Subject: A tougher servo for our rental robots

We rent small robot arms and radio-controlled rovers to schools, clubs and film crews. Their position servos come back with worn brushes, stripped teeth and wet insides. Please design us a metal-cased brushless hobby servo that stands this use. We need 5,000 a year.

At 7.4 V it must turn 60 degrees in 0.10 s unloaded, stall at 4.5 N m, and work at 2.4 N m in short bursts. The supply varies from 6 to 8.4 V. Travel is 180 degrees, and nobody leaning on an arm may turn it more than 10 degrees past either end. Free play at the output may be 1 degree at most. Our horns also push the shaft sideways with up to 225 N, 2 mm below its tip. Arms stand in the rain and rovers throw wet grit.

It must fit our mounts: an opening of 41 x 20.5 mm, and four rubber mounts on 48.5 x 10 mm whose 4.5 mm necks grip a flange 2.5 mm thick. The output axis lies 10.1 mm from the opening's middle. There is room for 30 mm below the mounting face, 18 mm above it, and 60 mm of length over the flanges. The horns have a 25-tooth spline, 5.9 mm across and 4 mm deep, with an M3 centre screw. The lead leaves below the mounting face, at the end nearest the output, where 8 mm is free. It must be at least 230 mm long, with the usual three-way 2.54 mm servo plug. The servo may weigh 100 g.

Our repair bench must be able to change the gears with hand tools and no soldering.

We understand that you mill, turn, mould plastics and work sheet metal in house, and have suppliers for castings, forgings, gear cutting, heat treatment, plating, rubber, electronics and standard parts.

**Design reasoning**

**Fitting 285:1 above a 17 mm motor**

The opening sets the body: 40 x 20 mm leaves 0.5 mm at each end and 0.25 mm at each side. The widest motor that still leaves a sensible wall is 17 mm across, standing upright. Its pocket of 17.1 mm leaves 1.45 mm of wall.

I choose a bought brushless motor of 4,100 rpm/V and 0.6 ohm, with Hall sensors. With 0.08 ohm for the bridge, shunt and lead, 7.4 V drives 7.4 / 0.68 = 10.9 A. At 9.55 / 4,100 = 2.33 mN m per amp, that is 25 mN m. The output needs 100 rpm and the motor runs free at about 28,500, so the ratio is 285. A greased train of this kind should pass 63 to 74%: 0.025 x 285 x 0.63 = 4.5 N m at the worst, and 5.3 at the best. The controller's current limit is then set to 4.5 N m on a test stand.

Three meshes would save a gear. If the last one takes 3:1, the other two need 9.7:1 each. With nine-tooth pinions of module 0.3, their wheels are 26 mm across, wider than the opening. So there are four meshes: 9:48, 11:49, 9:36 and 11:33, with modules 0.3, 0.3, 0.4 and 0.5.

Laid out in a row, their centres add up to 8.55 + 9 + 9 + 11 = 37.55 mm, but only 30.1 mm lie between the output axis and the far end of the case. I fold the train instead. The first and third gears turn on one centre pin, and the second gear goes back over the motor. Its pin then stands only 0.45 mm from the motor's axis. I can't move it aside, since a wheel of 14.95 mm in a chamber 17.2 mm wide has 1.1 mm to give. So a tower rises from the deck over the motor pinion and carries the end pin, and the second wheel is a bell that hangs over the tower. One side of the tower is cut away where the first wheel reaches the pinion.

**Teeth and pins at stall**

The last mesh carries 4.5 / 0.00825 = 545 N at the pitch circle, 580 N along the line of action. Over 5.5 mm of width, the contact stress is 0.418 x √(580 x 206,000 / (5.5 x 0.705)) = 2,320 MPa. Case-hardened steel stands about 2,400 statically, so sintered gears are out. All wheels and gear-train pinions are 16MnCr5, turned, hobbed, case-hardened and ground where they fit. The last mesh has its 5.5 mm because 4.9 mm would bring it to 2,460 MPa, which is too much. Even now it is only 3% under an approximate limit, so the flanks must still be proved at stall. The 9:36 mesh is worse: if each mesh loses 11%, 4.5 / 3 / 0.89 / 0.0072 = 234 N on 3.1 mm of width gives 2,420 MPa, so it must be widened.

Each of the three gear-train pinions has its teeth ground down at one end and pressed into its wheel. The bores are lapped after pressing, which closes them slightly. The motor pinion has so little metal under its roots that I make it of 42CrMo4, hardened through to 50 HRC.

The centre pin sees both big meshes push the same way. About 420 N enters at the third pinion's lower end, 2.7 mm from the lower bush in a span of 11.75 mm. The moment is 420 x 2.7 x 9.05 / 11.75 = 873 N mm, or 1,110 MPa in a hardened 2 mm pin. In a 1.5 mm pin it would be 2,640 MPa. The end pin can be 1.5 mm, since its gear bears within 0.05 mm of both supports. Its lower end is pressed into the tower. Bronze bushes take the other three pin ends and stand proud of the aluminium as thrust faces.

**An output that is pulled sideways**

The output gear, journal and spline are one piece, on two 6 x 10 x 2.5 ball bearings 10.55 mm apart. The upper one sits in the top cover. To gain that spacing, the lower one goes inside the gear, on a hollow post of the deck.

The lower bearing takes 72% of the tooth force, 418 N at stall. The horn's 225 N acts 4.25 mm above the upper bearing's middle and loads it with 225 x 14.8 / 10.55 = 316 N. Each in its own worst direction, the lower bearing sees about 510 N and the upper one 480, against a static rating near 225. A 12 mm ring in the gear, usually 3 mm wide or more, would leave at most 0.16 mm of metal under the stop pin's hole, so I kept the small ones. When the motor stalls against the stop, the pin adds 776 N, worked out below, at 7.3 mm above the lower bearing's middle. With teeth and horn that makes about 620 N below and 910 above. Bearings rated above these loads must replace them; their type, their height and the stop pin's new place have to be worked out.

Position is read at the output itself, so most of the train's play is seen by the controller. A potentiometer under the deck sends its shaft up through the post into a nylon coupling in the gear. A magnetic sensor would need a second board up there, as the main one lies 18 mm lower. The potentiometer's wiper wears too, so its life is still to be proved.

A 2 mm pin on the gear, 5.8 mm from the axis, runs in an arc track of the top cover. The track's ends stop it 6.9 degrees past the commanded travel. At stall the pin presses with 4.5 / 0.0058 = 776 N. A blow at full speed is harder, and needs a test.

**One deck, two covers, three seals**

The middle case has a 2.3 mm deck. Gears go in from above; motor, potentiometer and wiring go in from below. I mill all three case parts from 6061-T6 and anodise them black. Die casting would need tools and draft, and the shaft seats, held to 0.03 mm, would still have to be milled. The top cover is centred by its spigot with 0.02 mm of play a side, so no dowels are needed.

The ears are 2.5 mm thick. Each 4.5 mm hole opens to the ear's tip through a 2.6 mm slot, so that a rubber neck can be squeezed in from the end. Six grooves, 0.5 mm deep, add a little cooling surface and leave at least 0.8 mm of wall at the ends of the gear chamber.

O-rings seal both seams and the shaft. The shaft's 0.5 mm cord lies in a gap of 0.405 mm, a squeeze of 19%. The journal and the top spigot end in 20 degree lead-ins for their rings. The shaft's ring, 5.8 mm inside, must first pass the 5.9 mm spline's teeth uncut, which needs a fitting sleeve. An NBR grommet fills the lead's notch. The bottom screws stand outside their ring. The top six stand inside theirs, and only thread lock seals them.

The control board lies in the bottom cover. A silicone pad, squeezed from 1.0 to 0.8 mm, presses it against two rails and passes its heat to the metal. The inner wires lie in loops, so the board can swing out beside the case for soldering.

Assembly starts with the lower bush and end pin, then the motor with its pinion on, and the potentiometer. The centre pin, the first gear, the bell, the output gear and the third gear follow, then grease and the top cover. The grommet, soldered board and bottom cover come last. For service, six socket screws free the top cover and the gears lift out. No wire runs above the deck.

**Where 4.5 N m leaves no margin**

- 0.10 s per 60 degrees: reached by calculation with nothing to spare, so to be tested.
- 4.5 N m stall: the motor just reaches it by calculation, cold and at 63%, so that is to be tested; the load path misses. The lower bearing is at nearly twice its static rating before any side load. The last mesh, only 3% under its limit, is still to be proved, and the 9:36 mesh is over it.
- 2.4 N m: to be tested. Current is about 10.9 x 2.4 / 4.5 = 5.8 A, or 20 W in the winding, so bursts must be short; the controller turns the current down as the motor warms. Flanks see up to about 1,770 MPa and the lower bearing is at its rating before any side load, so life is finite.
- 225 N sideways: missed on the upper bearing's rating, at 316 N.
- Travel: met for the 180 degrees, missed for leaning. The stop stands at 6.9 degrees, inside the 10, but a person's 700 N only 50 mm out on an arm puts 35 / 0.0058 = 6,030 N on its pin: 1,920 MPa in shear, more than hardened steel stands. Stops between arm and frame must take this load first; their size depends on the arm.
- Free play: estimated at 0.7 degrees, to be tested.
- 6 to 8.4 V: the board is laid out for it, to be tested. At stall the plug carries more than its rating. The controller cuts the current to that rating before the contacts overheat, after a time to be found by test; 4.5 N m lasts no longer. Such plugs usually carry about 3 A, so the cut also ends bursts at 2.4 N m, which draw up to 5.8 A in motion.
- Rain and grit: to be tested, first at the top screw heads.
- Mounts, output position and horn: met, with 4.5 mm holes on 48.5 x 10 mm, the axis at 10.1 mm, and 25 teeth of 5.9 x 4 mm round an M3 thread.
- Room: met, with 26.2 mm below the mounting face, 16.4 above and 54.4 over the ears. The new bearings and the wider mesh may add 1.6 to the height at most.
- Lead: length met, with about 265 mm against 230. The grommet takes 5.1 of the 8 mm free; whether the ribbon can turn in the rest has to be tried, or the nose shortened.
- Mass: met. About 73 g with the lead is usual for this kind of servo; these pieces add up to nearer 90 g, still under 100.
- 5,000 a year: not shown; the machine hours for 15,000 milled case parts have to be worked out.
- Gear change with hand tools and no soldering: met for the four gears above the deck, with spares that come pressed together, once the fitting sleeve for the shaft's ring is settled. Missed for the motor pinion, which needs a press. A hand-screwed puller and press comes with the spares, but it must first be tried out: its claw has only the 0.6 mm between the pinion and the motor's boss.

The model that follows doesn't have the new bearings, the wider 9:36 mesh, the stop pin's new place, the arm stops or the controller's firmware. I won't release it before these, the time for the plug's current limit, the fitting sleeve and the pinion tool are settled.

design.py (build123d, millimetres) builds the pieces and their assembly, and ends with product, the parts list, where each made piece names the folder of its shop programs. Its other words: bodies: what moves as one, the first standing still; joins: how the copies of a body hold; joints: a tree, each at 0 in the pose drawn; couples: gears, screws, belts and cables; cables: drawn only; order: each copy with the way it comes from, and how far; show: about six seconds of the product at work; stands: false if it is held, hung or bolted down; mounted: what a wall, door or bench holds; part_of: the larger machine; yearly: how many are made in a year; spec: the ratings, loads, sizes and flows of such a product; drives: what moves each axis; tolerances: datums, sizes and fits that matter, by piece. Part 1 of 2:

FILE: design.py
"""Standard-size brushless servo: milled aluminium case, four steel spur meshes, 4.5 N m and 0.10 s per 60 degrees at 7.4 V."""

import math
from collections import namedtuple

from build123d import *


# Case, outside. The three case parts share one origin: the middle of the bottom face.
case_l, case_w, case_r = 40, 20, 2
bottom_seam_z, top_seam_z, case_top_z = 3, 30, 37.8
cover_chamfer = 0.6
boss_d, boss_top_z, boss_chamfer = 13.1, 38.6, 0.75
ear_span, ear_w, ear_r, ear_z, ear_t, ear_blend = 54.4, 18.6, 2, 26.2, 2.5, 5
mount_x, mount_y, mount_d, mount_slot, mount_blend = 48.5, 10, 4.5, 2.6, 0.8  # standard servo bay
groove_count, groove_z, groove_pitch, groove_w, groove_depth = 6, 8.3, 3.1, 1.4, 0.5
groove_short_run, groove_long_run, groove_cutter_d = 5.2, 15.3, 6

# Cover screws
corner_x, corner_y, corner_relief_r = 17.8, 7.8, 2.2
top_relief_z, bottom_relief_z = 35.3, 1.7
side_screw_x, side_screw_y, side_relief_r, side_relief_z = -3, 8, 1.85, 36
m2, m2_pitch, m2_clear = 2, 0.4, 2.2
m16, m16_pitch, m16_clear = 1.6, 0.35, 1.8
button_head, cap_head, cross_head = (3.5, 1.3, 0.75, 1.3), (3, 1.6, 0.3, 1.5), (3.2, 1.3, 0.6)  # across, high, edge radius, key
top_screw_l, side_screw_l, bottom_screw_l, inner_screw_l = 10, 10, 5, 4
tap_depth, tap_drill_depth = 4.4, 5.2

# Shaft lines
output_x = -10.1
last_centres, middle_centres, first_centres = 11, 9, 8.55
centre_x = output_x + last_centres
end_x, motor_x = centre_x + middle_centres, centre_x + first_centres

# Teeth, 20 degree involute; each gear's teeth are thinned by its backlash
Teeth = namedtuple("Teeth", "module count shift tip_d backlash")
fast_backlash, slow_backlash, pressure_angle = 0.025, 0.015, 20
motor_teeth, first_wheel_teeth = Teeth(0.3, 9, 0.5, 3.5, fast_backlash), Teeth(0.3, 48, -0.5, 14.7, fast_backlash)
first_pinion_teeth, second_wheel_teeth = Teeth(0.3, 11, 0.55, 4.1, fast_backlash), Teeth(0.3, 49, -0.55, 14.95, fast_backlash)
second_pinion_teeth, third_wheel_teeth = Teeth(0.4, 9, 0.55, 4.75, slow_backlash), Teeth(0.4, 36, -0.55, 14.7, slow_backlash)
third_pinion_teeth, output_teeth = Teeth(0.5, 11, 0.55, 7, slow_backlash), Teeth(0.5, 33, -0.55, 16.8, slow_backlash)

# Compound gears: each pinion's stub of turned-down teeth is pressed into its wheel
# Teeth, bores, pins and thrust faces run in lithium grease with MoS2, NLGI 2, 0.3 g in all
# The bores of pinions and bushes are lapped to size after hardening and pressing; here they are reamed to that size
centre_pin_d, end_pin_d, end_pin_hole_d, running_play = 2, 1.5, 1.49, 0.015
motor_shaft_d, motor_shaft_tail = 1.5, 0.2
motor_pinion_z, motor_pinion_l, motor_bore_d, motor_guide_d, motor_guide_l = 22.3, 2.3, 1.49, 1.55, 0.7
first_z, first_wheel_t, first_pinion_l, first_bore_d = 23.35, 0.8, 2.6, 3.6
second_z, second_wheel_t, second_pinion_z, second_pinion_l, second_bore_d = 24.4, 1.3, 29.55, 5.45, 4
bell_d, bell_inside_d, bell_top_z, bell_web = 9.6, 8, 31.5, 1.6
foot_d, foot_h = 2.6, 0.3  # the second pinion stands on the tower with a plain round foot
third_z, third_pinion_l, third_wheel_z, third_wheel_t, third_bore_d = 26, 9, 31.8, 3.1, 6
first_stub_d, second_stub_d, third_stub_d, stub_lead = first_bore_d + 0.025, second_bore_d + 0.03, third_bore_d + 0.03, 0.15
second_stub_l, third_stub_l = bell_top_z - second_pinion_z, third_z + third_pinion_l - third_wheel_z
centre_pin_l, end_pin_l, end_pin_z = 15.6, 10, 26.8
bush_d, bush_l, bush_play, bush_press, bush_lead, bush_mouth = 3.5, 2, 0.01, 0.03, 0.2, 0.1
lower_bush_z, upper_bush_z = 21.3, 35.05

# Output gear and shaft
output_z, output_t, tip_z = 24.75, 6.75, 42.6
collar_d, collar_top_z, collar_blend, journal_d, journal_top_z = 6.8, 35, 0.5, 5.99, 38.2
spline_count, spline_d, spline_root_d, spline_land, spline_chamfer = 25, 5.9, 5.2, 0.1, 0.4  # 25T servo spline
runout_d, runout_w = 5.1, 0.4  # groove inside the boss, where the spline's broach runs out
horn_thread, horn_pitch, horn_thread_l, horn_drill_l, horn_sink_d = 3, 0.5, 5, 6.2, 3.5  # M3 horn screw
bearing_bore, bearing_d, bearing_w, inner_ring_d, ring_relief_d = 6, 10, 2.5, 7, 8.8  # MR106
lower_bearing_z, upper_bearing_z, ring_relief, bearing_press = 24.55, 35.1, 0.15, 0.01
ring_edge, cage_depth = 0.15, 0.3
stop_pin_d, stop_pin_l, stop_pin_r, stop_pin_depth, stop_hole_d = 2, 6, 5.8, 3.2, 1.98  # its hole ends above the bearing's seat
coupling_l, coupling_w, coupling_h, coupling_press, slot_h = 5.2, 4, 2.5, 0.1, 2.8
flats_press = 0.04
bearing_seat_d = bearing_d - bearing_press
spline_z = journal_top_z + runout_w
slot_z = lower_bearing_z + bearing_w + ring_relief

# Gear chamber
chamber_l, chamber_w, deck_z, deck_under_z, ledge_z = 37.4, 17.2, 23, 20.7, 28.4
screw_boss_r, screw_boss_blend = 1.3, 2.1
lip_t, lip_r, pilot_play, seam_gap, lead_in, seat_lead_in = 0.75, 1.45, 0.02, 0.06, 0.2, 0.3
lip_bevel, lip_bevel_angle = 0.5, 30  # leads the O-ring in, and makes its three-cornered gland with the cover
top_cord_d, shaft_gland_depth, shaft_hole_d, shaft_gland_z = 0.5, 0.4, 6.1, 38.2
# Lead-ins for the O-rings on the cover's spigot and the output's journal, at the angle of ISO 3601-2; the spigot's edges are rounded by tumbling
seal_lead_angle, spigot_lead_l, journal_lead_l, journal_lead_r = 20, 0.4, 0.2, 0.1
post_top_z, post_bore_d = 26.85, 3.8
spot_face_d, spot_face_z = 3.4, 22.6
tower_d, tower_top_z, tower_bore_d, tower_bore_z, tower_relief_r, pin_lead_in = 7.2, 29.5, 3.9, 25, 7.6, 0.1
low_ceiling_z, high_ceiling_z, third_room_w = 31.9, 35.25, 15
stop_track_w, stop_track_z, stop_track_angle = 3, 34.7, 92
travel = 90

# Electronics bay
bay_from_x, bay_to_x, bay_w, bay_r, wire_window_z = -17.6, -0.4, 14, 5, 9
mouth_l, mouth_w, mouth_from_x, mouth_r, mouth_top_z = 36.4, 17.2, 8, 1.5, 3.7
spigot_t, spigot_play, spigot_from_x, spigot_top_z, spigot_gap, lid_floor_z = 0.65, 0.04, 10, 3.5, 8, 0.9
bottom_cord_d, seal_groove_w, seal_groove_depth = 0.6, 1.05, 0.45
motor_d, motor_l, motor_pocket_d, motor_screw_y = 17, 17, 17.1, 5.5
motor_boss_d, motor_boss_h, motor_pilot_l, motor_thread_l, motor_edge = 4, 1, 1.6, 2.8, 0.4
magnet_d, magnet_l, air_gap, unit_play = 8, 12, 0.2, 0.04
pot_d, pot_h, pot_pilot_d, pot_pilot_h, pot_seat_depth, pot_flange_t = 11, 4.2, 5, 1, 1.2, 1.8
pot_screw_x, pot_screw_y, pot_tag_pitch, pot_tag_y, pot_tag_l = 6.6, 3.5, 2.5, 3.6, 1.6
pot_lug_r, pot_lug_l, pot_tag_w, pot_tag_t = 1.8, 6.6, 1, 0.3
pot_shaft_d, pot_flats, pot_shaft_top_z, pot_wall, wiper_t, wiper_play = 3.5, 2, 29.65, 1, 1.1, 0.05

# The board lies in the bottom cover's pocket, where a soft, glass-cloth-backed insulating pad presses it against two rails of the middle case
board_l, board_w, board_t, board_z = 34.8, 15.6, 0.8, 1.7
rail_x, rail_l, rail_w = -2, 12, 0.7
pad_x, pad_l, pad_w, pad_r, pad_t = -4.5, 24, 14.5, 7, 1
board_top_z = board_z + board_t

# Wires and their holes in the board
core_d, phase_wire_d, signal_wire_d = 1.3, 0.9, 0.55
power_hole_d, signal_hole_d = 1.2, 0.5
lead_pitch, phase_pitch, signal_pitch = 2.2, 4.2, 1.27
lead_holes = [(-13.1, k * lead_pitch) for k in (-1, 0, 1)]  # minus, plus, signal
phase_holes = [(-2, k * phase_pitch) for k in (1, 0, -1)]
hall_holes = [(-4.2, k * signal_pitch) for k in (2, 1, 0, -1, -2)]
pot_holes = [(-10.4 + k * signal_pitch, 5.9) for k in (-1, 0, 1)]
phase_bend_r, phase_exit_z, phase_loop_z = 3.2, 4.8, 14
phase_lanes = [(5.3, 5.3, 4.2), (-2.8, -3.5, -3.1), (-5.3, -5.3, -4.2)]  # y where each wire leaves the motor, rises and falls
signal_bend_r, hall_exit_z, hall_loop_z, pot_loop_y = 1.7, 6.3, 16, -1

# Grommet, lead and plug
lead_z = 4.5
notch_w, notch_h, grommet_squeeze = 5.5, 2.95, 0.2
ribbon_web = 0.7
step_l, step_w, step_h = 0.4, 6.6, 4.2
flange_l, flange_w, flange_h, flange_r = 1.3, 7.8, 5.7, 0.5
nose_l, nose_root, nose_tip, nose_r = 3.4, (6, 3.4), (5.4, 2.9), 0.9
keeper_l, keeper_w, keeper_h = 0.9, 7, 3.8
coil_x, coil_r, coil_quarters, coil_top_z = -58, 12.5, 11, 4.3  # 265 mm of lead
plug_l, plug_w, plug_t, plug_pitch, plug_y = 14.2, 7.9, 2.6, 2.54, -6  # JR servo plug
plug_bevel, crimp_room, contact_room, latch_window = 0.6, (1.7, 4, 1.7), (0.9, 12, 0.9), (1.6, 4, 0.8)

corner_screws = [(sx * corner_x, sy * corner_y) for sx in (-1, 1) for sy in (-1, 1)]
side_screws = [(side_screw_x, s * side_screw_y) for s in (-1, 1)]
motor_screws = [(motor_x, s * motor_screw_y) for s in (-1, 1)]
pot_screws = [(output_x + pot_screw_x, s * pot_screw_y) for s in (-1, 1)]
mount_holes = [(sx * mount_x / 2, sy * mount_y / 2) for sx in (-1, 1) for sy in (-1, 1)]
top_spigot_inset = lip_t + pilot_play
lip_bevel_h = lip_bevel / math.tan(math.radians(lip_bevel_angle))
spigot_lead, journal_lead = (length * math.tan(math.radians(seal_lead_angle)) for length in (spigot_lead_l, journal_lead_l))
motor_pilot_d = motor_boss_d + pilot_play
groove_runout = math.sqrt(groove_depth * (groove_cutter_d - groove_depth))
UP = (Align.CENTER, Align.CENTER, Align.MIN)
DOWN = (Align.CENTER, Align.CENTER, Align.MAX)


def level(z):
    return Plane.XY.offset(z)


def polar(r, angle):
    return r * math.cos(angle), r * math.sin(angle)


# Outlines that several pieces and their programs share


def case_plan(z=0):
    with BuildSketch(level(z)) as plan:
        RectangleRounded(case_l, case_w, case_r)
    return plan.sketch


def lip_plan(grow=0, z=0):
    """The inside of the middle case's top lip."""
    with BuildSketch(level(z)) as plan:
        RectangleRounded(case_l - 2 * (lip_t - grow), case_w - 2 * (lip_t - grow), lip_r + grow)
    return plan.sketch


def spigot_plan(grow=0, z=0):
    """The outline that the bottom cover's spigot, pocket and O-ring groove follow."""
    with BuildSketch(level(z)) as plan:
        SlotOverall(mouth_l + 2 * grow, mouth_w + 2 * grow)
    return plan.sketch


def mouth_plan(z=0):
    """The recesses at both ends of the middle case's underside that take the spigot."""
    with BuildSketch(level(z)) as plan:
        add(spigot_plan())
        Rectangle(2 * mouth_from_x, case_w, mode=Mode.SUBTRACT)
        fillet([v for v in plan.vertices() if abs(abs(v.X) - mouth_from_x) < 0.01], mouth_r)
    return plan.sketch


def rail_plan(z=0):
    with BuildSketch(level(z)) as plan:
        with Locations((rail_x, 0)), GridLocations(0, bay_w + rail_w, 1, 2):
            Rectangle(rail_l, rail_w)
    return plan.sketch


def ear_plan(z=0):
    """Both ears: they leave the side faces in an S-blend."""
    root = case_l / 2 - case_r
    with BuildSketch(level(z)) as plan:
        with BuildLine():
            side = Line((0, case_w / 2), (root, case_w / 2))
            convex = TangentArc(side @ 1, (root + ear_blend / 2, (case_w + ear_w) / 4), tangent=(1, 0))
            concave = TangentArc(convex @ 1, (root + ear_blend, ear_w / 2), tangent=convex % 1)
            FilletPolyline(concave @ 1, (ear_span / 2, ear_w / 2), (ear_span / 2, 0), radius=ear_r)
            Polyline((ear_span / 2, 0), (0, 0), side @ 0)
        make_face()
        mirror(about=Plane.YZ)
        mirror(about=Plane.XZ)
    return plan.sketch


def keyhole_plan():
    """One mounting hole, blended into the slot that opens it toward +x."""
    with BuildSketch() as plan:
        Circle(mount_d / 2)
        Rectangle(mount_d, mount_slot, align=(Align.MIN, Align.CENTER))
        fillet([v for v in plan.vertices() if 0 < v.X < mount_d / 2], mount_blend)
    return plan.sketch


def groove_plan(z=0):
    """One cooling groove: a short and a long run round each end, with the cutter's run-out."""
    start, stop = -case_l / 2 + groove_short_run - groove_runout, case_l / 2 - groove_long_run + groove_runout
    cutter_y = -(case_w / 2 - groove_depth + groove_cutter_d / 2)
    with BuildSketch(level(z)) as plan:
        Rectangle(case_l + 2, case_w + 2)
        RectangleRounded(case_l - 2 * groove_depth, case_w - 2 * groove_depth, case_r - groove_depth, mode=Mode.SUBTRACT)
        with Locations(*[(s * (start + stop) / 2, -s * case_w / 2) for s in (1, -1)]):
            Rectangle(stop - start, 4, mode=Mode.SUBTRACT)
        with Locations(*[(s * x, s * cutter_y) for s in (1, -1) for x in (start, stop)]):
            Circle(groove_cutter_d / 2)
    return plan.sketch


def chamber_plan(z=0):
    """The gear chamber, with a boss at each side screw."""
    with BuildSketch(level(z)) as plan:
        SlotOverall(chamber_l, chamber_w)
        with Locations(*side_screws):
            Circle(screw_boss_r, mode=Mode.SUBTRACT)
        roots = [v for v in plan.vertices() if abs(v.X - side_screw_x) < screw_boss_r + 0.1 and abs(abs(v.Y) - chamber_w / 2) < 0.01]
        fillet(roots, screw_boss_blend)
    return plan.sketch


def bay_plan(to_x=bay_to_x, z=0):
    with BuildSketch(level(z)) as plan:
        with Locations(((bay_from_x + to_x) / 2, 0)):
            RectangleRounded(to_x - bay_from_x, bay_w, bay_r)
    return plan.sketch


def tower_plan(z=0):
    """The tower over the motor pinion, cut back where the first wheel passes."""
    with BuildSketch(level(z)) as plan:
        with Locations((end_x, 0)):
            Circle(tower_d / 2)
        with Locations((centre_x, 0)):
            Circle(tower_relief_r, mode=Mode.SUBTRACT)
    return plan.sketch


def cover_face_plan(with_side_reliefs, z=0):
    """A cover's outer face, between the reliefs for the screw heads."""
    reach = 2 * corner_relief_r
    with BuildSketch(level(z)) as plan:
        Rectangle(case_l, case_w)
        with GridLocations(2 * corner_x + reach, 2 * corner_y + reach, 2, 2):
            RectangleRounded(2 * reach, 2 * reach, corner_relief_r, mode=Mode.SUBTRACT)
        if with_side_reliefs:
            with Locations(*[(x, math.copysign(case_w / 2, y)) for x, y in side_screws]):
                SlotCenterToCenter(case_w - 2 * side_screw_y, 2 * side_relief_r, rotation=90, mode=Mode.SUBTRACT)
    return plan.sketch


def third_room_plan(z=0):
    """The top cover's room for the third wheel and the second pinion."""
    with BuildSketch(level(z)) as plan:
        with Locations(((centre_x + end_x) / 2, 0)):
            SlotCenterToCenter(middle_centres, third_room_w)
    return plan.sketch


def stop_track_plan(z=0):
    with BuildSketch(level(z)) as plan:
        with BuildLine(mode=Mode.PRIVATE) as track:
            CenterArc((output_x, 0), stop_pin_r, 180 - stop_track_angle, 2 * stop_track_angle)
        SlotArc(track.wire(), stop_track_w)
    return plan.sketch


def coupling_plan(grow=0, z=0):
    with BuildSketch(level(z)) as plan:
        SlotOverall(coupling_l + grow, coupling_w + grow)
    return plan.sketch


def two_flat_plan():
    """The coupling's hole for the potentiometer's shaft."""
    with BuildSketch() as plan:
        Circle(pot_shaft_d / 2 + unit_play)
        Rectangle(coupling_l, pot_flats - flats_press, mode=Mode.INTERSECT)
    return plan.sketch


def lead_slot_plan():
    """The grommet's passage follows the ribbon's three cores."""
    with BuildSketch(Plane.YZ) as plan:
        Rectangle(2 * core_d, ribbon_web)
        with GridLocations(core_d, 0, 3, 1):
            Circle(core_d / 2)
    return plan.sketch


def board_plan(z=0):
    with BuildSketch(level(z)) as plan:
        SlotOverall(board_l, board_w)
    return plan.sketch


def gear_plan(teeth, z=0):
    """Involute spur teeth with round roots, one of them on +x."""
    pressure, step = math.radians(pressure_angle), 2 * math.pi / teeth.count
    pitch_r = teeth.module * teeth.count / 2
    base_r, tip_r = pitch_r * math.cos(pressure), teeth.tip_d / 2
    working_r = pitch_r - teeth.module * (1 - teeth.shift)
    root_r, foot_r = working_r - teeth.module / 4, max(working_r, base_r)

    def flank(r, side):
        roll = math.acos(min(1, base_r / r))
        at_pitch = (math.pi / 2 + 2 * teeth.shift * math.tan(pressure) - teeth.backlash / teeth.module) / teeth.count
        half_tooth = at_pitch + math.tan(pressure) - pressure - math.tan(roll) + roll
        return polar(r, side * (step / 2 - half_tooth))

    with BuildSketch() as gap:
        with BuildLine():
            for side in (-1, 1):
                Spline(*[flank(foot_r + (tip_r + 0.02 - foot_r) * (k / 5) ** 2, side) for k in range(6)])
                if foot_r > working_r:
                    Line(flank(working_r, side), flank(foot_r, side))
            ThreePointArc(flank(working_r, -1), (root_r, 0), flank(working_r, 1))
            Polyline(flank(tip_r + 0.02, -1), (tip_r + teeth.module, 0), flank(tip_r + 0.02, 1))
        make_face()
    with BuildSketch(level(z)) as plan:
        Circle(tip_r)
        with PolarLocations(0, teeth.count, start_angle=math.degrees(step / 2)):
            add(gap.sketch, mode=Mode.SUBTRACT)
    return plan.sketch


def spline_points():
    """Corners of the 25T serration, with a tooth on +x; its flanks run on past the spline's crest."""
    step, tip, root = 2 * math.pi / spline_count, spline_land / journal_d, spline_land / spline_root_d
    tooth = [(journal_d, -tip), (journal_d, tip), (spline_root_d, step / 2 - root), (spline_root_d, step / 2 + root)]
    return [polar(d / 2, k * step + a) for k in range(spline_count) for d, a in tooth]


def drilled_hole(d, depth):
    """The room of a blind hole with its drill point, from z = 0 down."""
    with BuildPart() as room:
        with BuildSketch(Plane.XZ):
            Polygon((0, 0), (0, -depth - 0.3 * d), (d / 2, -depth), (d / 2, 0), align=None)
        revolve(axis=Axis.Z)
    return room.part


def tapped_hole(d, pitch, depth, drilled):
    """The room of a blind tapped hole, from z = 0 down."""
    core = (d - pitch) / 2
    with BuildPart() as room:
        with BuildSketch(Plane.XZ):
            Polygon((0, 0), (0, -drilled - core * math.tan(math.radians(20))), (core, -drilled), (core, -depth), (d / 2, -depth), (d / 2, 0), align=None)
        revolve(axis=Axis.Z)
    return room.part


def rim(part, z, x, d):
    """The circular edge of diameter d round the upright axis at x, at height z."""
    return [e for e in part.edges().filter_by(GeomType.CIRCLE) if abs(e.radius - d / 2) < 1e-4 and (e.arc_center - Vector(x, 0, z)).length < 1e-4]


# Case


def make_middle_case():
    with BuildPart() as case:
        extrude(case_plan(bottom_seam_z), top_seam_z - bottom_seam_z)
        extrude(ear_plan(ear_z), ear_t)
        with BuildSketch(level(ear_z)):
            with Locations(*[Location((x, y), 0 if x > 0 else 180) for x, y in mount_holes]):
                add(keyhole_plan())
        extrude(amount=ear_t, mode=Mode.SUBTRACT)

        # Lip with the O-ring's bevel, gear chamber, bearing post and tower
        extrude(lip_plan(z=ledge_z), top_seam_z - ledge_z, mode=Mode.SUBTRACT)
        extrude(lip_plan(lip_bevel, top_seam_z), -lip_bevel_h, taper=lip_bevel_angle, mode=Mode.SUBTRACT)
        extrude(chamber_plan(deck_z), ledge_z - deck_z, mode=Mode.SUBTRACT)
        with Locations((output_x, 0, deck_z)):
            Cylinder(collar_d / 2, lower_bearing_z - deck_z, align=UP)
            Cylinder(journal_d / 2, post_top_z - deck_z, align=UP)
        chamfer(rim(case, post_top_z, output_x, journal_d), seat_lead_in)
        extrude(tower_plan(deck_z), tower_top_z - deck_z)
        with Locations((centre_x, 0, lower_bush_z)):
            Cylinder(bush_d / 2, deck_z - lower_bush_z, align=UP, mode=Mode.SUBTRACT)
        chamfer(rim(case, deck_z, centre_x, bush_d), lead_in)
        with Locations((end_x, 0, tower_top_z)):
            add(drilled_hole(end_pin_hole_d, tower_top_z - end_pin_z), mode=Mode.SUBTRACT)
        chamfer(rim(case, tower_top_z, end_x, end_pin_hole_d), pin_lead_in)

        # From below: the board's rails, mouth, bay, wire window, motor pocket with its pilot, and the grommet's notch
        extrude(rail_plan(board_top_z), bottom_seam_z - board_top_z)
        extrude(mouth_plan(bottom_seam_z), mouth_top_z - bottom_seam_z, mode=Mode.SUBTRACT)
        extrude(bay_plan(z=bottom_seam_z), deck_under_z - bottom_seam_z, mode=Mode.SUBTRACT)
        extrude(bay_plan(motor_x + bay_r, bottom_seam_z), wire_window_z - bottom_seam_z, mode=Mode.SUBTRACT)
        with Locations((motor_x, 0, bottom_seam_z)):
            Cylinder(motor_pocket_d / 2, deck_under_z - bottom_seam_z, align=UP, mode=Mode.SUBTRACT)
        with Locations((motor_x, 0, deck_under_z)):
            Cylinder(motor_pilot_d / 2, motor_pilot_l, align=UP, mode=Mode.SUBTRACT)
            Cylinder(tower_bore_d / 2, tower_bore_z - deck_under_z, align=UP, mode=Mode.SUBTRACT)
        with Locations((output_x, 0, deck_under_z)):
            Cylinder(pot_pilot_d / 2, pot_seat_depth, align=UP, mode=Mode.SUBTRACT)
            Cylinder(post_bore_d / 2, post_top_z - deck_under_z, align=UP, mode=Mode.SUBTRACT)
        with Locations((-case_l / 2, 0, bottom_seam_z)):
            Box(2 * (case_l / 2 + bay_from_x + 1), notch_w, notch_h, align=UP, mode=Mode.SUBTRACT)

        # Screw holes
        with Locations(level(ledge_z)):
            with Locations(*corner_screws):
                add(tapped_hole(m2, m2_pitch, tap_depth, tap_drill_depth), mode=Mode.SUBTRACT)
            with Locations(*side_screws):
                add(tapped_hole(m16, m16_pitch, tap_depth, tap_drill_depth), mode=Mode.SUBTRACT)
        with Locations(*[Location((x, y, bottom_seam_z), (180, 0, 0)) for x, y in corner_screws]):
            add(tapped_hole(m2, m2_pitch, tap_depth, tap_drill_depth), mode=Mode.SUBTRACT)
        with BuildSketch(level(deck_under_z)):
            with Locations(*motor_screws):
                Circle(m16_clear / 2)
            with Locations(*pot_screws):
                Circle(m16 / 2)
        extrude(amount=deck_z - deck_under_z, mode=Mode.SUBTRACT)
        with Locations(level(spot_face_z)), Locations(*motor_screws):
            Cylinder(spot_face_d / 2, deck_z - spot_face_z, align=UP, mode=Mode.SUBTRACT)

        # Cooling grooves
        groove = extrude(groove_plan(), groove_w / 2, both=True, mode=Mode.PRIVATE)
        with Locations(*[(0, 0, groove_z + k * groove_pitch) for k in range(groove_count)]):
            add(groove, mode=Mode.SUBTRACT)
    return case.part


def make_top_cover():
    skirt_z, seat_z = top_seam_z + seam_gap, upper_bearing_z + bearing_w
    with BuildPart() as cover:
        extrude(cover_face_plan(True, side_relief_z), case_top_z - side_relief_z)
        chamfer(cover.edges().group_by(Axis.Z)[-1], cover_chamfer)
        extrude(cover_face_plan(False, top_relief_z), side_relief_z - top_relief_z)
        extrude(case_plan(skirt_z), top_relief_z - skirt_z)
        extrude(lip_plan(-pilot_play, ledge_z), skirt_z - ledge_z)
        spigot_end = cover.faces().sort_by(Axis.Z)[0]
        chamfer(spigot_end.edges(), spigot_lead, spigot_lead_l, reference=spigot_end)
        with Locations((output_x, 0, case_top_z)):
            Cylinder(boss_d / 2, boss_top_z - case_top_z, align=UP)
        chamfer(rim(cover, boss_top_z, output_x, boss_d), boss_chamfer)

        # Gear room; the ends of the arc track stop the output
        extrude(chamber_plan(ledge_z), low_ceiling_z - ledge_z, mode=Mode.SUBTRACT)
        with Locations((output_x, 0, low_ceiling_z)):
            Cylinder(bearing_seat_d / 2, seat_z - low_ceiling_z, align=UP, mode=Mode.SUBTRACT)
            Cylinder(ring_relief_d / 2, seat_z + ring_relief - low_ceiling_z, align=UP, mode=Mode.SUBTRACT)
            Cylinder(bearing_bore / 2 + shaft_gland_depth, shaft_gland_z - low_ceiling_z, align=UP, mode=Mode.SUBTRACT)
            Cylinder(shaft_hole_d / 2, boss_top_z - low_ceiling_z, align=UP, mode=Mode.SUBTRACT)
        chamfer(rim(cover, low_ceiling_z, output_x, bearing_seat_d), seat_lead_in)
        extrude(third_room_plan(low_ceiling_z), high_ceiling_z - low_ceiling_z, mode=Mode.SUBTRACT)
        extrude(stop_track_plan(low_ceiling_z), stop_track_z - low_ceiling_z, mode=Mode.SUBTRACT)
        for x in (centre_x, end_x):
            with Locations((x, 0, high_ceiling_z)):
                Cylinder(bush_d / 2, upper_bush_z + bush_l - high_ceiling_z, align=UP, mode=Mode.SUBTRACT)
            chamfer(rim(cover, high_ceiling_z, x, bush_d), lead_in)

        with BuildSketch(level(ledge_z)):
            with Locations(*corner_screws):
                Circle(m2_clear / 2)
            with Locations(*side_screws):
                Circle(m16_clear / 2)
        extrude(amount=case_top_z - ledge_z, mode=Mode.SUBTRACT)
    return cover.part


def make_bottom_cover():
    with BuildPart() as cover:
        extrude(cover_face_plan(False), bottom_relief_z)
        chamfer(cover.edges().group_by(Axis.Z)[0], cover_chamfer)
        extrude(case_plan(bottom_relief_z), bottom_seam_z - bottom_relief_z)
        groove_floor_z = bottom_seam_z - seal_groove_depth
        extrude(spigot_plan(seal_groove_w - spigot_play, groove_floor_z), seal_groove_depth, mode=Mode.SUBTRACT)
        extrude(spigot_plan(-spigot_play, groove_floor_z), spigot_top_z - groove_floor_z)
        extrude(spigot_plan(-spigot_play - spigot_t, lid_floor_z), spigot_top_z - lid_floor_z, mode=Mode.SUBTRACT)
        chamfer(cover.edges().group_by(Axis.Z)[-1], lead_in)

        # The spigot is open beside the board's rails and where the grommet lies
        with Locations((0, 0, bottom_seam_z)):
            Box(2 * spigot_from_x, case_w, spigot_top_z, align=UP, mode=Mode.SUBTRACT)
        with Locations((-case_l / 2, 0, bottom_seam_z)):
            Box(case_l / 2, spigot_gap, spigot_top_z, align=UP, mode=Mode.SUBTRACT)
        with Locations(*corner_screws):
            Cylinder(m2_clear / 2, bottom_seam_z, align=UP, mode=Mode.SUBTRACT)
    return cover.part


# Gear train


def make_output_gear():
    """Gear, journal and spline in one; z = 0 is the gear's underside, and the stop pin stands behind the tooth on +x."""
    top, recess = tip_z - output_z, lower_bearing_z + bearing_w - output_z
    with BuildPart() as gear:
        Cylinder(output_teeth.tip_d / 2 + 1, output_t, align=UP)
        Cylinder(collar_d / 2, collar_top_z - output_z, align=UP)
        fillet(rim(gear, output_t, 0, collar_d), collar_blend)
        Cylinder(journal_d / 2, journal_top_z - output_z, align=UP)
        journal_end = gear.faces().sort_by(Axis.Z)[-1]
        chamfer(journal_end.edges(), journal_lead, journal_lead_l, reference=journal_end)
        fillet(gear.faces().filter_by(GeomType.CONE).edges().filter_by(GeomType.CIRCLE), journal_lead_r)
        Cylinder(runout_d / 2, spline_z - output_z, align=UP)
        with Locations((0, 0, top)):
            Cylinder(spline_d / 2, tip_z - spline_z, align=DOWN)
        chamfer(rim(gear, top, 0, spline_d), spline_chamfer)

        # Seat of the lower bearing, slot for the coupling, stop pin's hole and horn thread
        Cylinder(bearing_seat_d / 2, recess, align=UP, mode=Mode.SUBTRACT)
        chamfer(rim(gear, 0, 0, bearing_seat_d), seat_lead_in)
        Cylinder(ring_relief_d / 2, recess + ring_relief, align=UP, mode=Mode.SUBTRACT)
        extrude(coupling_plan(z=slot_z - output_z), slot_h, mode=Mode.SUBTRACT)
        with Locations((stop_pin_r, 0, output_t)):
            add(drilled_hole(stop_hole_d, stop_pin_depth), mode=Mode.SUBTRACT)
        with Locations((0, 0, top)):
            add(tapped_hole(horn_thread, horn_pitch, horn_thread_l, horn_drill_l), mode=Mode.SUBTRACT)
        chamfer(rim(gear, top, 0, horn_thread), (horn_sink_d - horn_thread) / 2)

        with BuildSketch(level(spline_z - output_z)):
            Circle(collar_d / 2)
            Polygon(*spline_points(), align=None, mode=Mode.SUBTRACT)
        extrude(amount=tip_z - spline_z, mode=Mode.SUBTRACT)
        extrude(gear_plan(output_teeth), top, mode=Mode.INTERSECT)
    return gear.part


def plain_wheel(teeth, thickness, bore_d):
    with BuildPart() as wheel:
        extrude(gear_plan(teeth), thickness)
        Cylinder(bore_d / 2, thickness, align=UP, mode=Mode.SUBTRACT)
    return wheel.part


def stub_pinion(teeth, length, stub_l, stub_d, pin_d, foot=0):
    """A pinion whose teeth are ground down from z = 0 to stub_l: their lands are the press fit in the wheel's bore."""
    stub_r, over = stub_d / 2, teeth.tip_d
    with BuildPart() as pinion:
        extrude(gear_plan(teeth), length)
        with BuildSketch(Plane.XZ):
            Polygon((stub_r - stub_lead, foot), (over, foot), (over, stub_l), (stub_r, stub_l), (stub_r, foot + stub_lead), align=None)
            if foot:
                with Locations((foot_d / 2, 0)):
                    Rectangle(over - foot_d / 2, foot, align=Align.MIN)
        revolve(axis=Axis.Z, mode=Mode.SUBTRACT)
        Cylinder((pin_d + running_play) / 2, length, align=UP, mode=Mode.SUBTRACT)
    return pinion.part


def make_motor_pinion():
    """The mouth of the bore only guides the shaft; the land above it is the press fit."""
    with BuildPart() as pinion:
        extrude(gear_plan(motor_teeth), motor_pinion_l)
        Cylinder(motor_bore_d / 2, motor_pinion_l, align=UP, mode=Mode.SUBTRACT)
        Cylinder(motor_guide_d / 2, motor_guide_l, align=UP, mode=Mode.SUBTRACT)
    return pinion.part


def make_first_wheel():
    return plain_wheel(first_wheel_teeth, first_wheel_t, first_bore_d)


def make_first_pinion():
    return stub_pinion(first_pinion_teeth, first_pinion_l, first_wheel_t, first_stub_d, centre_pin_d)


def make_second_wheel():
    """A bell that hangs over the tower, with its teeth round the mouth."""
    height = bell_top_z - second_z
    with BuildPart() as wheel:
        Cylinder(bell_d / 2, height, align=UP)
        chamfer(rim(wheel, height, 0, bell_d), lead_in)
        Cylinder(second_bore_d / 2, height, align=UP, mode=Mode.SUBTRACT)
        extrude(gear_plan(second_wheel_teeth), second_wheel_t)
        Cylinder(bell_inside_d / 2, height - bell_web, align=UP, mode=Mode.SUBTRACT)
    return wheel.part


def make_second_pinion():
    return stub_pinion(second_pinion_teeth, second_pinion_l, second_stub_l, second_stub_d, end_pin_d, foot_h)


def make_third_wheel():
    return plain_wheel(third_wheel_teeth, third_wheel_t, third_bore_d)


def make_third_pinion():
    """Fitted stub upward."""
    return stub_pinion(third_pinion_teeth, third_pinion_l, third_stub_l, third_stub_d, centre_pin_d)


def plain_bush(pin_d):
    with BuildPart() as bush:
        Cylinder((bush_d + bush_press) / 2, bush_l, align=UP)
        chamfer(bush.edges().filter_by(GeomType.CIRCLE), bush_lead)
        Cylinder((pin_d + bush_play) / 2, bush_l, align=UP, mode=Mode.SUBTRACT)
        chamfer(rim(bush, 0, 0, pin_d + bush_play) + rim(bush, bush_l, 0, pin_d + bush_play), bush_mouth)
    return bush.part


def make_pin_bush():
    return plain_bush(centre_pin_d)


def make_end_bush():
    return plain_bush(end_pin_d)


def make_sensor_coupling():
    """Keyed by its straight sides, and captive between the gear and the bearing post."""
    with BuildPart() as coupling:
        extrude(coupling_plan(coupling_press), coupling_h)
        chamfer(coupling.edges().group_by(Axis.Z)[-1], lead_in)
        extrude(two_flat_plan(), coupling_h, mode=Mode.SUBTRACT)
    return coupling.part


# Board, pad and grommet


def make_control_board():
    with BuildPart() as board:
        extrude(board_plan(), board_t)
        for holes, d in ((lead_holes + phase_holes, power_hole_d), (hall_holes + pot_holes, signal_hole_d)):
            with Locations(*holes):
                Cylinder(d / 2, board_t, align=UP, mode=Mode.SUBTRACT)
    return board.part


def make_thermal_pad():
    with BuildPart() as pad:
        with BuildSketch():
            RectangleRounded(pad_l, pad_w, pad_r)
        extrude(amount=pad_t)
    return pad.part


def make_grommet():
    """The origin lies on the lead's axis, in the case's end face."""
    wall, neck_z = case_l / 2 + bay_from_x, bottom_seam_z - lead_z
    with BuildPart() as grommet:
        for x, size in ((-step_l - flange_l, nose_root), (-step_l - flange_l - nose_l, nose_tip)):
            with BuildSketch(Plane.YZ.offset(x)):
                RectangleRounded(*size, nose_r)
        loft()
        with BuildSketch(Plane.YZ.offset(-step_l)):
            RectangleRounded(flange_w, flange_h, flange_r)
        extrude(amount=-flange_l)
        with BuildSketch(Plane.YZ):
            RectangleRounded(step_w, step_h, flange_r)
        extrude(amount=-step_l)

        # The neck fills the notch, and the keeper bears on the inside of the wall
        with Locations((0, 0, neck_z)):
            Box(wall + keeper_l, notch_w + 2 * grommet_squeeze, notch_h + grommet_squeeze, align=(Align.MIN, Align.CENTER, Align.MIN))
        with BuildSketch(level(neck_z)):
            with Locations((wall + bay_w / 2, 0)):
                RectangleRounded(bay_w, bay_w, bay_r)
            Rectangle(2 * (wall + keeper_l), keeper_w, mode=Mode.INTERSECT)
        extrude(amount=keeper_h)
        extrude(lead_slot_plan(), 2 * nose_l, both=True, mode=Mode.SUBTRACT)
    return grommet.part


# Bought parts


def make_motor_stator():
    """The mounting face is z = 0; the boss round the shaft centres the motor."""
    with BuildPart() as stator:
        Cylinder(motor_d / 2, motor_l, align=DOWN)
        chamfer(stator.edges().filter_by(GeomType.CIRCLE), motor_edge)
        Cylinder(motor_boss_d / 2, motor_boss_h, align=UP)
        chamfer(rim(stator, motor_boss_h, 0, motor_boss_d), lead_in)
        with Locations((0, 0, -motor_l / 2)):
            Cylinder(magnet_d / 2 + air_gap, magnet_l + 2 * air_gap, mode=Mode.SUBTRACT)
        with Locations((0, 0, motor_boss_h)):
            Cylinder((motor_shaft_d + unit_play) / 2, motor_l + motor_boss_h, align=DOWN, mode=Mode.SUBTRACT)
        with GridLocations(0, 2 * motor_screw_y, 1, 2):
            Cylinder(m16 / 2, motor_thread_l, align=DOWN, mode=Mode.SUBTRACT)
    return stator.part


def make_motor_rotor():
    """The shaft's tail stands out of the rear cap: the anvil bears on it, so the force that presses the pinion on passes no bearing."""
    shaft_out = motor_pinion_z + motor_pinion_l - deck_under_z
    with BuildPart() as rotor:
        with Locations((0, 0, shaft_out)):
            Cylinder(motor_shaft_d / 2, shaft_out + motor_l + motor_shaft_tail, align=DOWN)
        chamfer(rotor.edges().filter_by(GeomType.CIRCLE), motor_shaft_d / 10)
        with Locations((0, 0, -motor_l / 2)):
            Cylinder(magnet_d / 2, magnet_l)
    return rotor.part


def make_potentiometer():
    """The mounting face is z = 0."""
    with BuildPart() as pot:
        Cylinder(pot_d / 2, pot_h, align=DOWN)
        Cylinder((pot_pilot_d - unit_play) / 2, pot_pilot_h, align=UP)
        chamfer(pot.edges().group_by(Axis.Z)[-1], lead_in)
        with BuildSketch():
            with Locations((pot_screw_x + pot_lug_r - pot_lug_l / 2, 0)):
                RectangleRounded(pot_lug_l, 2 * (pot_screw_y + pot_lug_r), pot_lug_r)
            with Locations(*[(pot_screw_x, s * pot_screw_y) for s in (-1, 1)]):
                Circle(m16_clear / 2, mode=Mode.SUBTRACT)
        extrude(amount=-pot_flange_t)
        with Locations((0, pot_tag_y, -pot_h)), GridLocations(pot_tag_pitch, 0, 3, 1):
            Box(pot_tag_w, pot_tag_t, pot_tag_l, align=DOWN)
        with Locations((0, 0, pot_wall - pot_h)):
            Cylinder((pot_shaft_d + unit_play) / 2, pot_h + pot_pilot_h, align=UP, mode=Mode.SUBTRACT)
            Cylinder(pot_d / 2 - pot_wall, wiper_t + 2 * wiper_play, align=UP, mode=Mode.SUBTRACT)
    return pot.part


def make_potentiometer_shaft():
    foot, top = pot_wall + wiper_play - pot_h, pot_shaft_top_z - deck_under_z
    with BuildPart() as shaft:
        with Locations((0, 0, foot)):
            Cylinder(pot_shaft_d / 2, top - foot, align=UP)
            Cylinder(pot_d / 2 - pot_wall - air_gap, wiper_t, align=UP)
        with Locations((0, 0, top)), GridLocations(0, pot_flats + pot_shaft_d, 1, 2):
            Box(pot_shaft_d, pot_shaft_d, pot_shaft_top_z - post_top_z, align=DOWN, mode=Mode.SUBTRACT)
        chamfer(shaft.edges().group_by(Axis.Z)[-1], seat_lead_in)
    return shaft.part


def make_bearing_inner_ring():
    with BuildPart() as ring:
        Cylinder(inner_ring_d / 2, bearing_w, align=UP)
        Cylinder(bearing_bore / 2, bearing_w, align=UP, mode=Mode.SUBTRACT)
        chamfer(rim(ring, 0, 0, bearing_bore) + rim(ring, bearing_w, 0, bearing_bore), ring_edge)
    return ring.part


def make_bearing_outer_ring():
    """With the ring of balls, set back from both faces."""
    with BuildPart() as ring:
        Cylinder(bearing_d / 2, bearing_w, align=UP)
        chamfer(ring.edges().filter_by(GeomType.CIRCLE), ring_edge)
        Cylinder(inner_ring_d / 2 + unit_play, bearing_w, align=UP, mode=Mode.SUBTRACT)
        with Locations((0, 0, 0), (0, 0, bearing_w)):
            Cylinder(ring_relief_d / 2, 2 * cage_depth, mode=Mode.SUBTRACT)
    return ring.part


def make_pin(d, length):
    with BuildPart() as pin:
        Cylinder(d / 2, length, align=UP)
        chamfer(pin.edges().filter_by(GeomType.CIRCLE), d / 10)
    return pin.part


def make_screw(d, length, head_d, head_h, edge_r, key=None):
    """With a hexagon socket for that key, or else a cross recess."""
    with BuildPart() as screw:
        Cylinder(head_d / 2, head_h, align=UP)
        fillet(screw.edges().group_by(Axis.Z)[-1], edge_r)
        Cylinder(d / 2, length, align=DOWN)
        chamfer(screw.edges().group_by(Axis.Z)[0], d / 8)
        with BuildSketch(level(head_h)):
            if key:
                RegularPolygon(key / 2, 6, major_radius=False)
            else:
                Rectangle(d, d / 4)
                Rectangle(d / 4, d)
        extrude(amount=-0.6 * head_h, mode=Mode.SUBTRACT)
    return screw.part


def make_o_ring(length, width, corner_r, cord):
    """As fitted: its cord follows a rounded rectangle."""
    with BuildPart() as ring:
        with BuildSketch(mode=Mode.PRIVATE) as path:
            if corner_r < width / 2:
                RectangleRounded(length, width, corner_r)
            else:
                SlotOverall(length, width)
        with BuildSketch(Plane.YZ):
            with Locations((width / 2, 0)):
                Circle(cord / 2)
        sweep(path=path.wire())
    return ring.part


def make_round_seal(mean_d, cord):
    with BuildPart() as ring:
        Torus(mean_d / 2, cord / 2)
    return ring.part


def make_plug():
    """The wires enter at y = 0; two bevelled edges key it in the receiver."""
    with BuildPart() as plug:
        Box(plug_w, plug_l, plug_t, align=(Align.CENTER, Align.MAX, Align.MIN))
        chamfer(plug.edges().filter_by(Axis.Y).group_by(Axis.Z)[0], plug_bevel)
        with GridLocations(plug_pitch, 0, 3, 1):
            with Locations((0, 0, plug_t / 2)):
                Box(*crimp_room, mode=Mode.SUBTRACT)
            with Locations((0, -plug_l, plug_t / 2)):
                Box(*contact_room, mode=Mode.SUBTRACT)
            with Locations((0, -plug_l / 2, plug_t)):
                Box(*latch_window, mode=Mode.SUBTRACT)
    return plug.part

if __name__ == "__main__":
    bush, inner_ring, outer_ring = make_pin_bush(), make_bearing_inner_ring(), make_bearing_outer_ring()
    top_screw = make_screw(m2, top_screw_l, *button_head)
    bottom_screw = make_screw(m2, bottom_screw_l, *button_head)
    side_screw = make_screw(m16, side_screw_l, *cap_head)
    inner_screw = make_screw(m16, inner_screw_l, *cross_head)
    seal_off = 0.4 * top_cord_d  # from the spigot and from the skirt: the cord is squeezed by a fifth
    top_inset = top_spigot_inset - seal_off
    top_seal = make_o_ring(case_l - 2 * top_inset, case_w - 2 * top_inset, lip_r + lip_t - top_inset, top_cord_d)
    bottom_grow = bottom_cord_d - 2 * spigot_play
    bottom_seal = make_o_ring(mouth_l + bottom_grow, mouth_w + bottom_grow, mouth_w, bottom_cord_d)
    flip = (180, 0, 0)
    assembly = Compound(children=[
        Location() * make_middle_case(),  # Middle case-1
        Location() * make_top_cover(),  # Top cover-1
        Location() * make_bottom_cover(),  # Bottom cover-1
        Location((output_x, 0, output_z), (0, 0, 180)) * make_output_gear(),  # Output gear-1
        Location((output_x - stop_pin_r, 0, output_z + output_t - stop_pin_depth)) * make_pin(stop_pin_d, stop_pin_l),  # Stop pin-1
        Location((output_x, 0, slot_z + slot_h - coupling_h)) * make_sensor_coupling(),  # Sensor coupling-1
        *[Location((output_x, 0, z)) * inner_ring for z in (lower_bearing_z, upper_bearing_z)],  # Bearing inner ring
        *[Location((output_x, 0, z)) * outer_ring for z in (lower_bearing_z, upper_bearing_z)],  # Bearing outer ring
        Location((centre_x, 0, third_z + third_pinion_l), (0, 180, 0)) * make_third_pinion(),  # Third pinion-1
        Location((centre_x, 0, third_wheel_z)) * make_third_wheel(),  # Third wheel-1
        Location((end_x, 0, second_pinion_z)) * make_second_pinion(),  # Second pinion-1
        Location((end_x, 0, second_z)) * make_second_wheel(),  # Second wheel-1
        Location((centre_x, 0, first_z)) * make_first_pinion(),  # First pinion-1
        Location((centre_x, 0, first_z)) * make_first_wheel(),  # First wheel-1
        Location((motor_x, 0, motor_pinion_z)) * make_motor_pinion(),  # Motor pinion-1
        Location((centre_x, 0, lower_bush_z)) * make_pin(centre_pin_d, centre_pin_l),  # Centre pin-1
        Location((end_x, 0, end_pin_z)) * make_pin(end_pin_d, end_pin_l),  # End pin-1
        *[Location((centre_x, 0, z)) * bush for z in (lower_bush_z, upper_bush_z)],  # Pin bush
        Location((end_x, 0, upper_bush_z)) * make_end_bush(),  # End bush-1
        Location((motor_x, 0, deck_under_z)) * make_motor_stator(),  # Motor stator-1
        Location((motor_x, 0, deck_under_z)) * make_motor_rotor(),  # Motor rotor-1
        Location((output_x, 0, deck_under_z)) * make_potentiometer(),  # Potentiometer-1
        Location((output_x, 0, deck_under_z)) * make_potentiometer_shaft(),  # Potentiometer shaft-1
        Location((0, 0, board_z)) * make_control_board(),  # Control board-1
        Location((pad_x, 0, lid_floor_z)) * make_thermal_pad(),  # Thermal pad-1
        Location((-case_l / 2, 0, lead_z)) * make_grommet(),  # Grommet-1
        Location((coil_x + coil_r, plug_y, 0)) * make_plug(),  # Plug-1
        Location((0, 0, top_seam_z + seam_gap - seal_off)) * top_seal,  # Top O-ring-1
        Location((0, 0, bottom_seam_z - seal_groove_depth / 2)) * bottom_seal,  # Bottom O-ring-1
        Location((output_x, 0, shaft_gland_z - top_cord_d / 2)) * make_round_seal(bearing_bore + shaft_gland_depth, top_cord_d),  # Shaft O-ring-1
        *[Location((x, y, top_relief_z)) * top_screw for x, y in corner_screws],  # Top screw
        *[Location((x, y, side_relief_z)) * side_screw for x, y in side_screws],  # Side screw
        *[Location((x, y, bottom_relief_z), flip) * bottom_screw for x, y in corner_screws],  # Bottom screw
        *[Location((x, y, spot_face_z)) * inner_screw for x, y in motor_screws],  # Motor screw
        *[Location((x, y, deck_under_z - pot_flange_t), flip) * inner_screw for x, y in pot_screws],  # Potentiometer screw
    ])


# Wiring. Service loops let the board be swung out beside the case for soldering and repair

LEFT, RIGHT, FRONT, BACK, RISE, FALL = (-1, 0, 0), (1, 0, 0), (0, -1, 0), (0, 1, 0), (0, 0, 1), (0, 0, -1)


def wire(d, colour, *points):
    return {"d": d, "finish": f"{colour} plastic", "through": [["case", list(at), list(way)] for at, way in points]}


def lead_core(k, colour):
    """One core of the ribbon: from its hole in the board, through the grommet, round the coil to the plug."""
    side, inner_x = (k - 1) * core_d, bay_from_x + 0.3
    hole = (*lead_holes[k], board_top_z)
    points = [(hole, tuple(-(Edge.make_tangent_arc((inner_x, side, lead_z), RIGHT, hole) % 1)))]
    points += [((x, side, lead_z), LEFT) for x in (inner_x, -case_l / 2 - step_l - flange_l - nose_l)]
    points.append(((coil_x + 2 * coil_r, side, lead_z - 0.8), LEFT))
    for quarter in range(coil_quarters + 1):
        angle = -math.pi / 2 * (quarter + 1)
        x, y = polar(coil_r - side, angle)
        z = coil_top_z - (coil_top_z - core_d / 2) * quarter / coil_quarters
        points.append(((coil_x + x, coil_r + y, z), (*polar(1, angle - math.pi / 2), 0)))
    points.append(((coil_x + coil_r - (k - 1) * plug_pitch, plug_y - 1.9, plug_t / 2), FRONT))
    return wire(core_d, colour, *points)


def motor_exit(y, z):
    """Where a wire leaves the side of the motor's rear cap."""
    return (motor_x - math.sqrt((motor_d / 2) ** 2 - y**2), y, z), LEFT


def phase_wire(colour, hole, lanes):
    """Through the wire window, round a loop beside the capacitor and down into the board."""
    (x, y), (exit_y, rise_y, fall_y), r = hole, lanes, phase_bend_r
    return wire(phase_wire_d, colour, motor_exit(exit_y, phase_exit_z), ((x - r, rise_y, phase_exit_z), LEFT),
                ((x - 2 * r, rise_y, phase_exit_z + r), RISE), ((x - 2 * r, rise_y, phase_loop_z - r), RISE), ((x - r, rise_y, phase_loop_z), RIGHT),
                ((x, fall_y, phase_loop_z - r), FALL), ((x, y, board_top_z), FALL))


def hall_wire(colour, hole):
    """Up the bay's end wall and down again into the board."""
    (x, y), r = hole, signal_bend_r
    return wire(signal_wire_d, colour, motor_exit(y, hall_exit_z), ((x + 3 * r, y, hall_exit_z), LEFT), ((x + 2 * r, y, hall_exit_z + r), RISE),
                ((x + 2 * r, y, hall_loop_z - r), RISE), ((x + r, y, hall_loop_z), LEFT), ((x, y, hall_loop_z - r), FALL), ((x, y, board_top_z), FALL))


def pot_wire(k, colour):
    """From its tag across the bay and back, over the capacitor, down into the board."""
    (x, y), r = pot_holes[k], signal_bend_r
    tag_x, z = output_x + (k - 1) * pot_tag_pitch, deck_under_z - pot_h - pot_tag_l
    turn_x = (tag_x + x) / 2
    return wire(signal_wire_d, colour, ((tag_x, pot_tag_y, z), FALL), ((tag_x, pot_tag_y - r, z - r), FRONT), ((turn_x, pot_loop_y, z - r), FRONT),
                ((turn_x, pot_loop_y - r, z - 2 * r), FALL), ((turn_x, pot_loop_y, z - 3 * r), BACK), ((x, y - r, z - 3 * r), BACK),
                ((x, y, z - 4 * r), FALL), ((x, y, board_top_z), FALL))


def made(folder, material, finish):
    return {"folder": folder, "material": material, "finish": finish}


def bought(name, material, finish, grams, **more):
    return {"bought": name, "material": material, "finish": finish, "grams": grams, **more}


def thread(male, d, pitch, length, x=0, y=0, z=0):
    return {"male": male, "d": d, "pitch": pitch, "from": [x, y, z], "to": [x, y, z - length]}


def hinge(name, x, z, **more):
    return {"name": name, "type": "hinge", "on": "case", "moves": name, "at": [x, 0, z], "axis": [0, 0, 1], **more}


def mesh(follows, drive, pinion, wheel, between):
    return {"follows": follows, "drive": drive, "ratio": -wheel.count / pinion.count, "between": between}


def copies(name, count):
    return [f"{name}-{k + 1}" for k in range(count)]


def from_above(*names, travel=20):
    return {"put": list(names), "from": [0, 0, 1], "travel": travel}


def from_below(*names, travel=30):
    return {"put": list(names), "from": [0, 0, -1], "travel": travel}


def fit(at, size, position=None):
    """A round face, by a point on its skin or on a bore's axis."""
    return {"at": list(at), "size": size, **({"position": position} if position else {})}


def place(at, within):
    return {"at": list(at), "place": within}


def limits(*features, datums=()):
    return {"general": "ISO 2768-mK", "features": list(features), **({"datums": [list(at) for at in datums]} if datums else {})}


def pilot_limits(inset, *features):
    """Lip or spigot: the ledge and two of its four walls are the datums of every shaft seat."""
    half_l, half_w, z = case_l / 2 - inset, case_w / 2 - inset, ledge_z + spigot_lead_l + lead_in
    datums = [(corner_x - 2 * m2, chamber_w / 2 + lead_in, ledge_z), (0, -half_w, z), (-half_l, 0, z)]
    walls = [place(at, 0.012) for s in (-1, 1) for at in ((0, s * half_w, z), (s * half_l, 0, z))]
    return limits(*walls, *features, datums=datums)


def pinion_limits(pin_d, length):
    thrust_r = pin_d / 2 + 0.2
    return limits(fit((0, 0, length / 2), "H6"), place((thrust_r, 0, length), 0.015), datums=[(thrust_r, 0, 0)])


def wheel_limits(teeth, bore_z):
    return limits(fit((0, 0, bore_z), "H6"), fit((teeth.tip_d / 2, 0, 0.5), "h9"))


def bush_limits():
    face_r = bush_d / 2 - 2 * bush_lead
    return limits(fit((0, 0, bush_l / 2), "H6"), fit(((bush_d + bush_press) / 2, 0, bush_l / 2), "h7", 0.02), place((face_r, 0, bush_l), 0.015), datums=[(face_r, 0, 0), (0, 0, bush_l / 2)])


seat_band = [-0.005, 0.002]  # never loose on a ring of 9.992 to 10
aluminium, black_anodised = "aluminium 6061-T6", "#34343f anodised aluminium"
gear_steel, tempered_steel = "case-hardening steel 16MnCr5", "alloy steel 42CrMo4"
motor_name = "brushless motor 17 x 17, 7.4 V, 4100 rpm/V, 0.6 ohm, 25 mN m and 10.9 A at stall, with Hall sensors"
pot_name = "servo potentiometer 5 kOhm, 11 mm, 220 degrees, two-flat shaft"
bearing_name = "ball bearing MR106, 6 x 10 x 2.5"

product = {
    "name": "Brushless standard servo, 46 kg cm",
    "yearly": 5000,
    "part_of": "robot arm or radio-controlled model",
    "stands": False,
    "mounted": ["Middle case-1"],
    "pieces": {
        "Middle case": made("middle_case", aluminium, black_anodised),
        "Top cover": made("top_cover", aluminium, black_anodised),
        "Bottom cover": made("bottom_cover", aluminium, black_anodised),
        "Output gear": made("output_gear", gear_steel, "steel"),
        "Third pinion": made("third_pinion", gear_steel, "steel"),
        "Third wheel": made("third_wheel", gear_steel, "steel"),
        "Second pinion": made("second_pinion", gear_steel, "steel"),
        "Second wheel": made("second_wheel", gear_steel, "steel"),
        "First pinion": made("first_pinion", gear_steel, "steel"),
        "First wheel": made("first_wheel", gear_steel, "steel"),
        "Motor pinion": made("motor_pinion", tempered_steel, "steel"),
        "Pin bush": made("pin_bush", "phosphor bronze", "bronze"),
        "End bush": made("end_bush", "phosphor bronze", "bronze"),
        "Sensor coupling": made("sensor_coupling", "PA6", "white plastic"),
        "Control board": made("control_board", "FR4", "green plastic"),
        "Thermal pad": made("thermal_pad", "silicone", "grey rubber"),
        "Grommet": made("grommet", "rubber NBR", "black rubber"),
        "Motor stator": bought(motor_name, "steel", "steel", 12.7, threads=[thread(False, m16, m16_pitch, motor_thread_l, y=s * motor_screw_y) for s in (-1, 1)]),
        "Motor rotor": bought(motor_name, "steel", "steel", 4.6),
        "Potentiometer": bought(pot_name, "PBT-GF30", "black plastic", 0.8),
        "Potentiometer shaft": bought(pot_name, "steel", "blackened steel", 0.8),
        "Bearing inner ring": bought(bearing_name, "bearing steel 100Cr6", "steel", 0.2),
        "Bearing outer ring": bought(bearing_name, "bearing steel 100Cr6", "steel", 0.4),
        # The centre pin floats between two blind seats, so it is bought with a minus tolerance on its length
        "Centre pin": bought("hardened dowel pin 2 m6 x 15.6, length 0/-0.2", "bearing steel 100Cr6", "steel", 0.38),
        "End pin": bought("hardened dowel pin 1.5 x 10, ISO 8734", "bearing steel 100Cr6", "steel", 0.14),
        "Stop pin": bought("hardened dowel pin 2 x 6, ISO 8734", "bearing steel 100Cr6", "steel", 0.15),
        "Top O-ring": bought("O-ring 34 x 0.5, NBR 70", "rubber NBR", "black rubber", 0.03),
        "Bottom O-ring": bought("O-ring 28.5 x 0.6, NBR 70", "rubber NBR", "black rubber", 0.03),
        "Shaft O-ring": bought("O-ring 5.8 x 0.5, NBR 70", "rubber NBR", "black rubber", 0.01),
        # Every screw goes in with thread lock, which also seals it under its head.
        "Top screw": bought("button head socket screw M2x10, thread lock", "steel", "blackened steel", 0.3, threads=[thread(True, m2, m2_pitch, top_screw_l)]),
        "Bottom screw": bought("button head socket screw M2x5, thread lock", "steel", "blackened steel", 0.2, threads=[thread(True, m2, m2_pitch, bottom_screw_l)]),
        "Side screw": {"bought": "ISO4762 M1.6x10", "finish": "blackened steel"},
        "Motor screw": {"bought": "ISO7045 M1.6x4"},
        "Potentiometer screw": {"bought": "ISO7045 M1.6x4"},
        "Plug": bought("JR three-way servo plug, 2.54 pitch, on a 22 AWG lead", "PA6", "black plastic", 0.6),
    },
    "bodies": {
        "case": ["Middle case-1"],
        "output": ["Output gear-1", "Stop pin-1", "Sensor coupling-1", "Potentiometer shaft-1", "Bearing outer ring-1", "Bearing inner ring-2"],
        "third gear": ["Third pinion-1", "Third wheel-1"],
        "second gear": ["Second pinion-1", "Second wheel-1"],
        "first gear": ["First pinion-1", "First wheel-1"],
        "rotor": ["Motor rotor-1", "Motor pinion-1"],
    },
    "joins": [
        ["Motor pinion-1", "Motor rotor-1", "press"],
        ["First pinion-1", "First wheel-1", "press"],
        ["Second pinion-1", "Second wheel-1", "press"],
        ["Third pinion-1", "Third wheel-1", "press"],
        ["Stop pin-1", "Output gear-1", "press"],
        ["Sensor coupling-1", "Output gear-1", "press"],
        ["Potentiometer shaft-1", "Sensor coupling-1", "press"],
        ["Bearing outer ring-1", "Output gear-1", "press"],
        ["Bearing outer ring-2", "Top cover-1", "press"],
        ["End pin-1", "Middle case-1", "press"],
        ["Pin bush-1", "Middle case-1", "press"],
        ["Pin bush-2", "Top cover-1", "press"],
        ["End bush-1", "Top cover-1", "press"],
        ["Thermal pad-1", "Bottom cover-1", "glue"],  # self-adhesive
    ],
    "joints": [
        hinge("output", output_x, upper_bearing_z, range=[-travel, travel]),
        hinge("third gear", centre_x, third_wheel_z),
        hinge("second gear", end_x, bell_top_z),
        hinge("first gear", centre_x, first_z + first_wheel_t),
        hinge("rotor", motor_x, deck_under_z),
    ],
    "couples": [
        mesh("third gear", "output", third_pinion_teeth, output_teeth, ["Third pinion-1", "Output gear-1"]),
        mesh("second gear", "third gear", second_pinion_teeth, third_wheel_teeth, ["Second pinion-1", "Third wheel-1"]),
        mesh("first gear", "second gear", first_pinion_teeth, second_wheel_teeth, ["First pinion-1", "Second wheel-1"]),
        mesh("rotor", "first gear", motor_teeth, first_wheel_teeth, ["Motor pinion-1", "First wheel-1"]),
    ],
    # 7.4 V drive 10.9 A through the motor's 0.6 ohm and the 0.08 of bridge, shunt and lead: 25 mN m.
    # At 285:1 the greased train passes 74% (friction 0.10) to 63% (0.17), which is 5.3 to 4.5 N m; the current limit is set to 4.5 on the test stand.
    # Running free, 28,500 rpm give 0.10 s per 60 degrees.
    # The rated torque is for short duty, as in such servos: the controller turns the current down as the motor warms.
    "drives": [{"joint": "output", "by": ["Motor stator-1", "Motor rotor-1"], "rated": 2.4, "peak": 4.5, "speed": 600, "brake": False}],
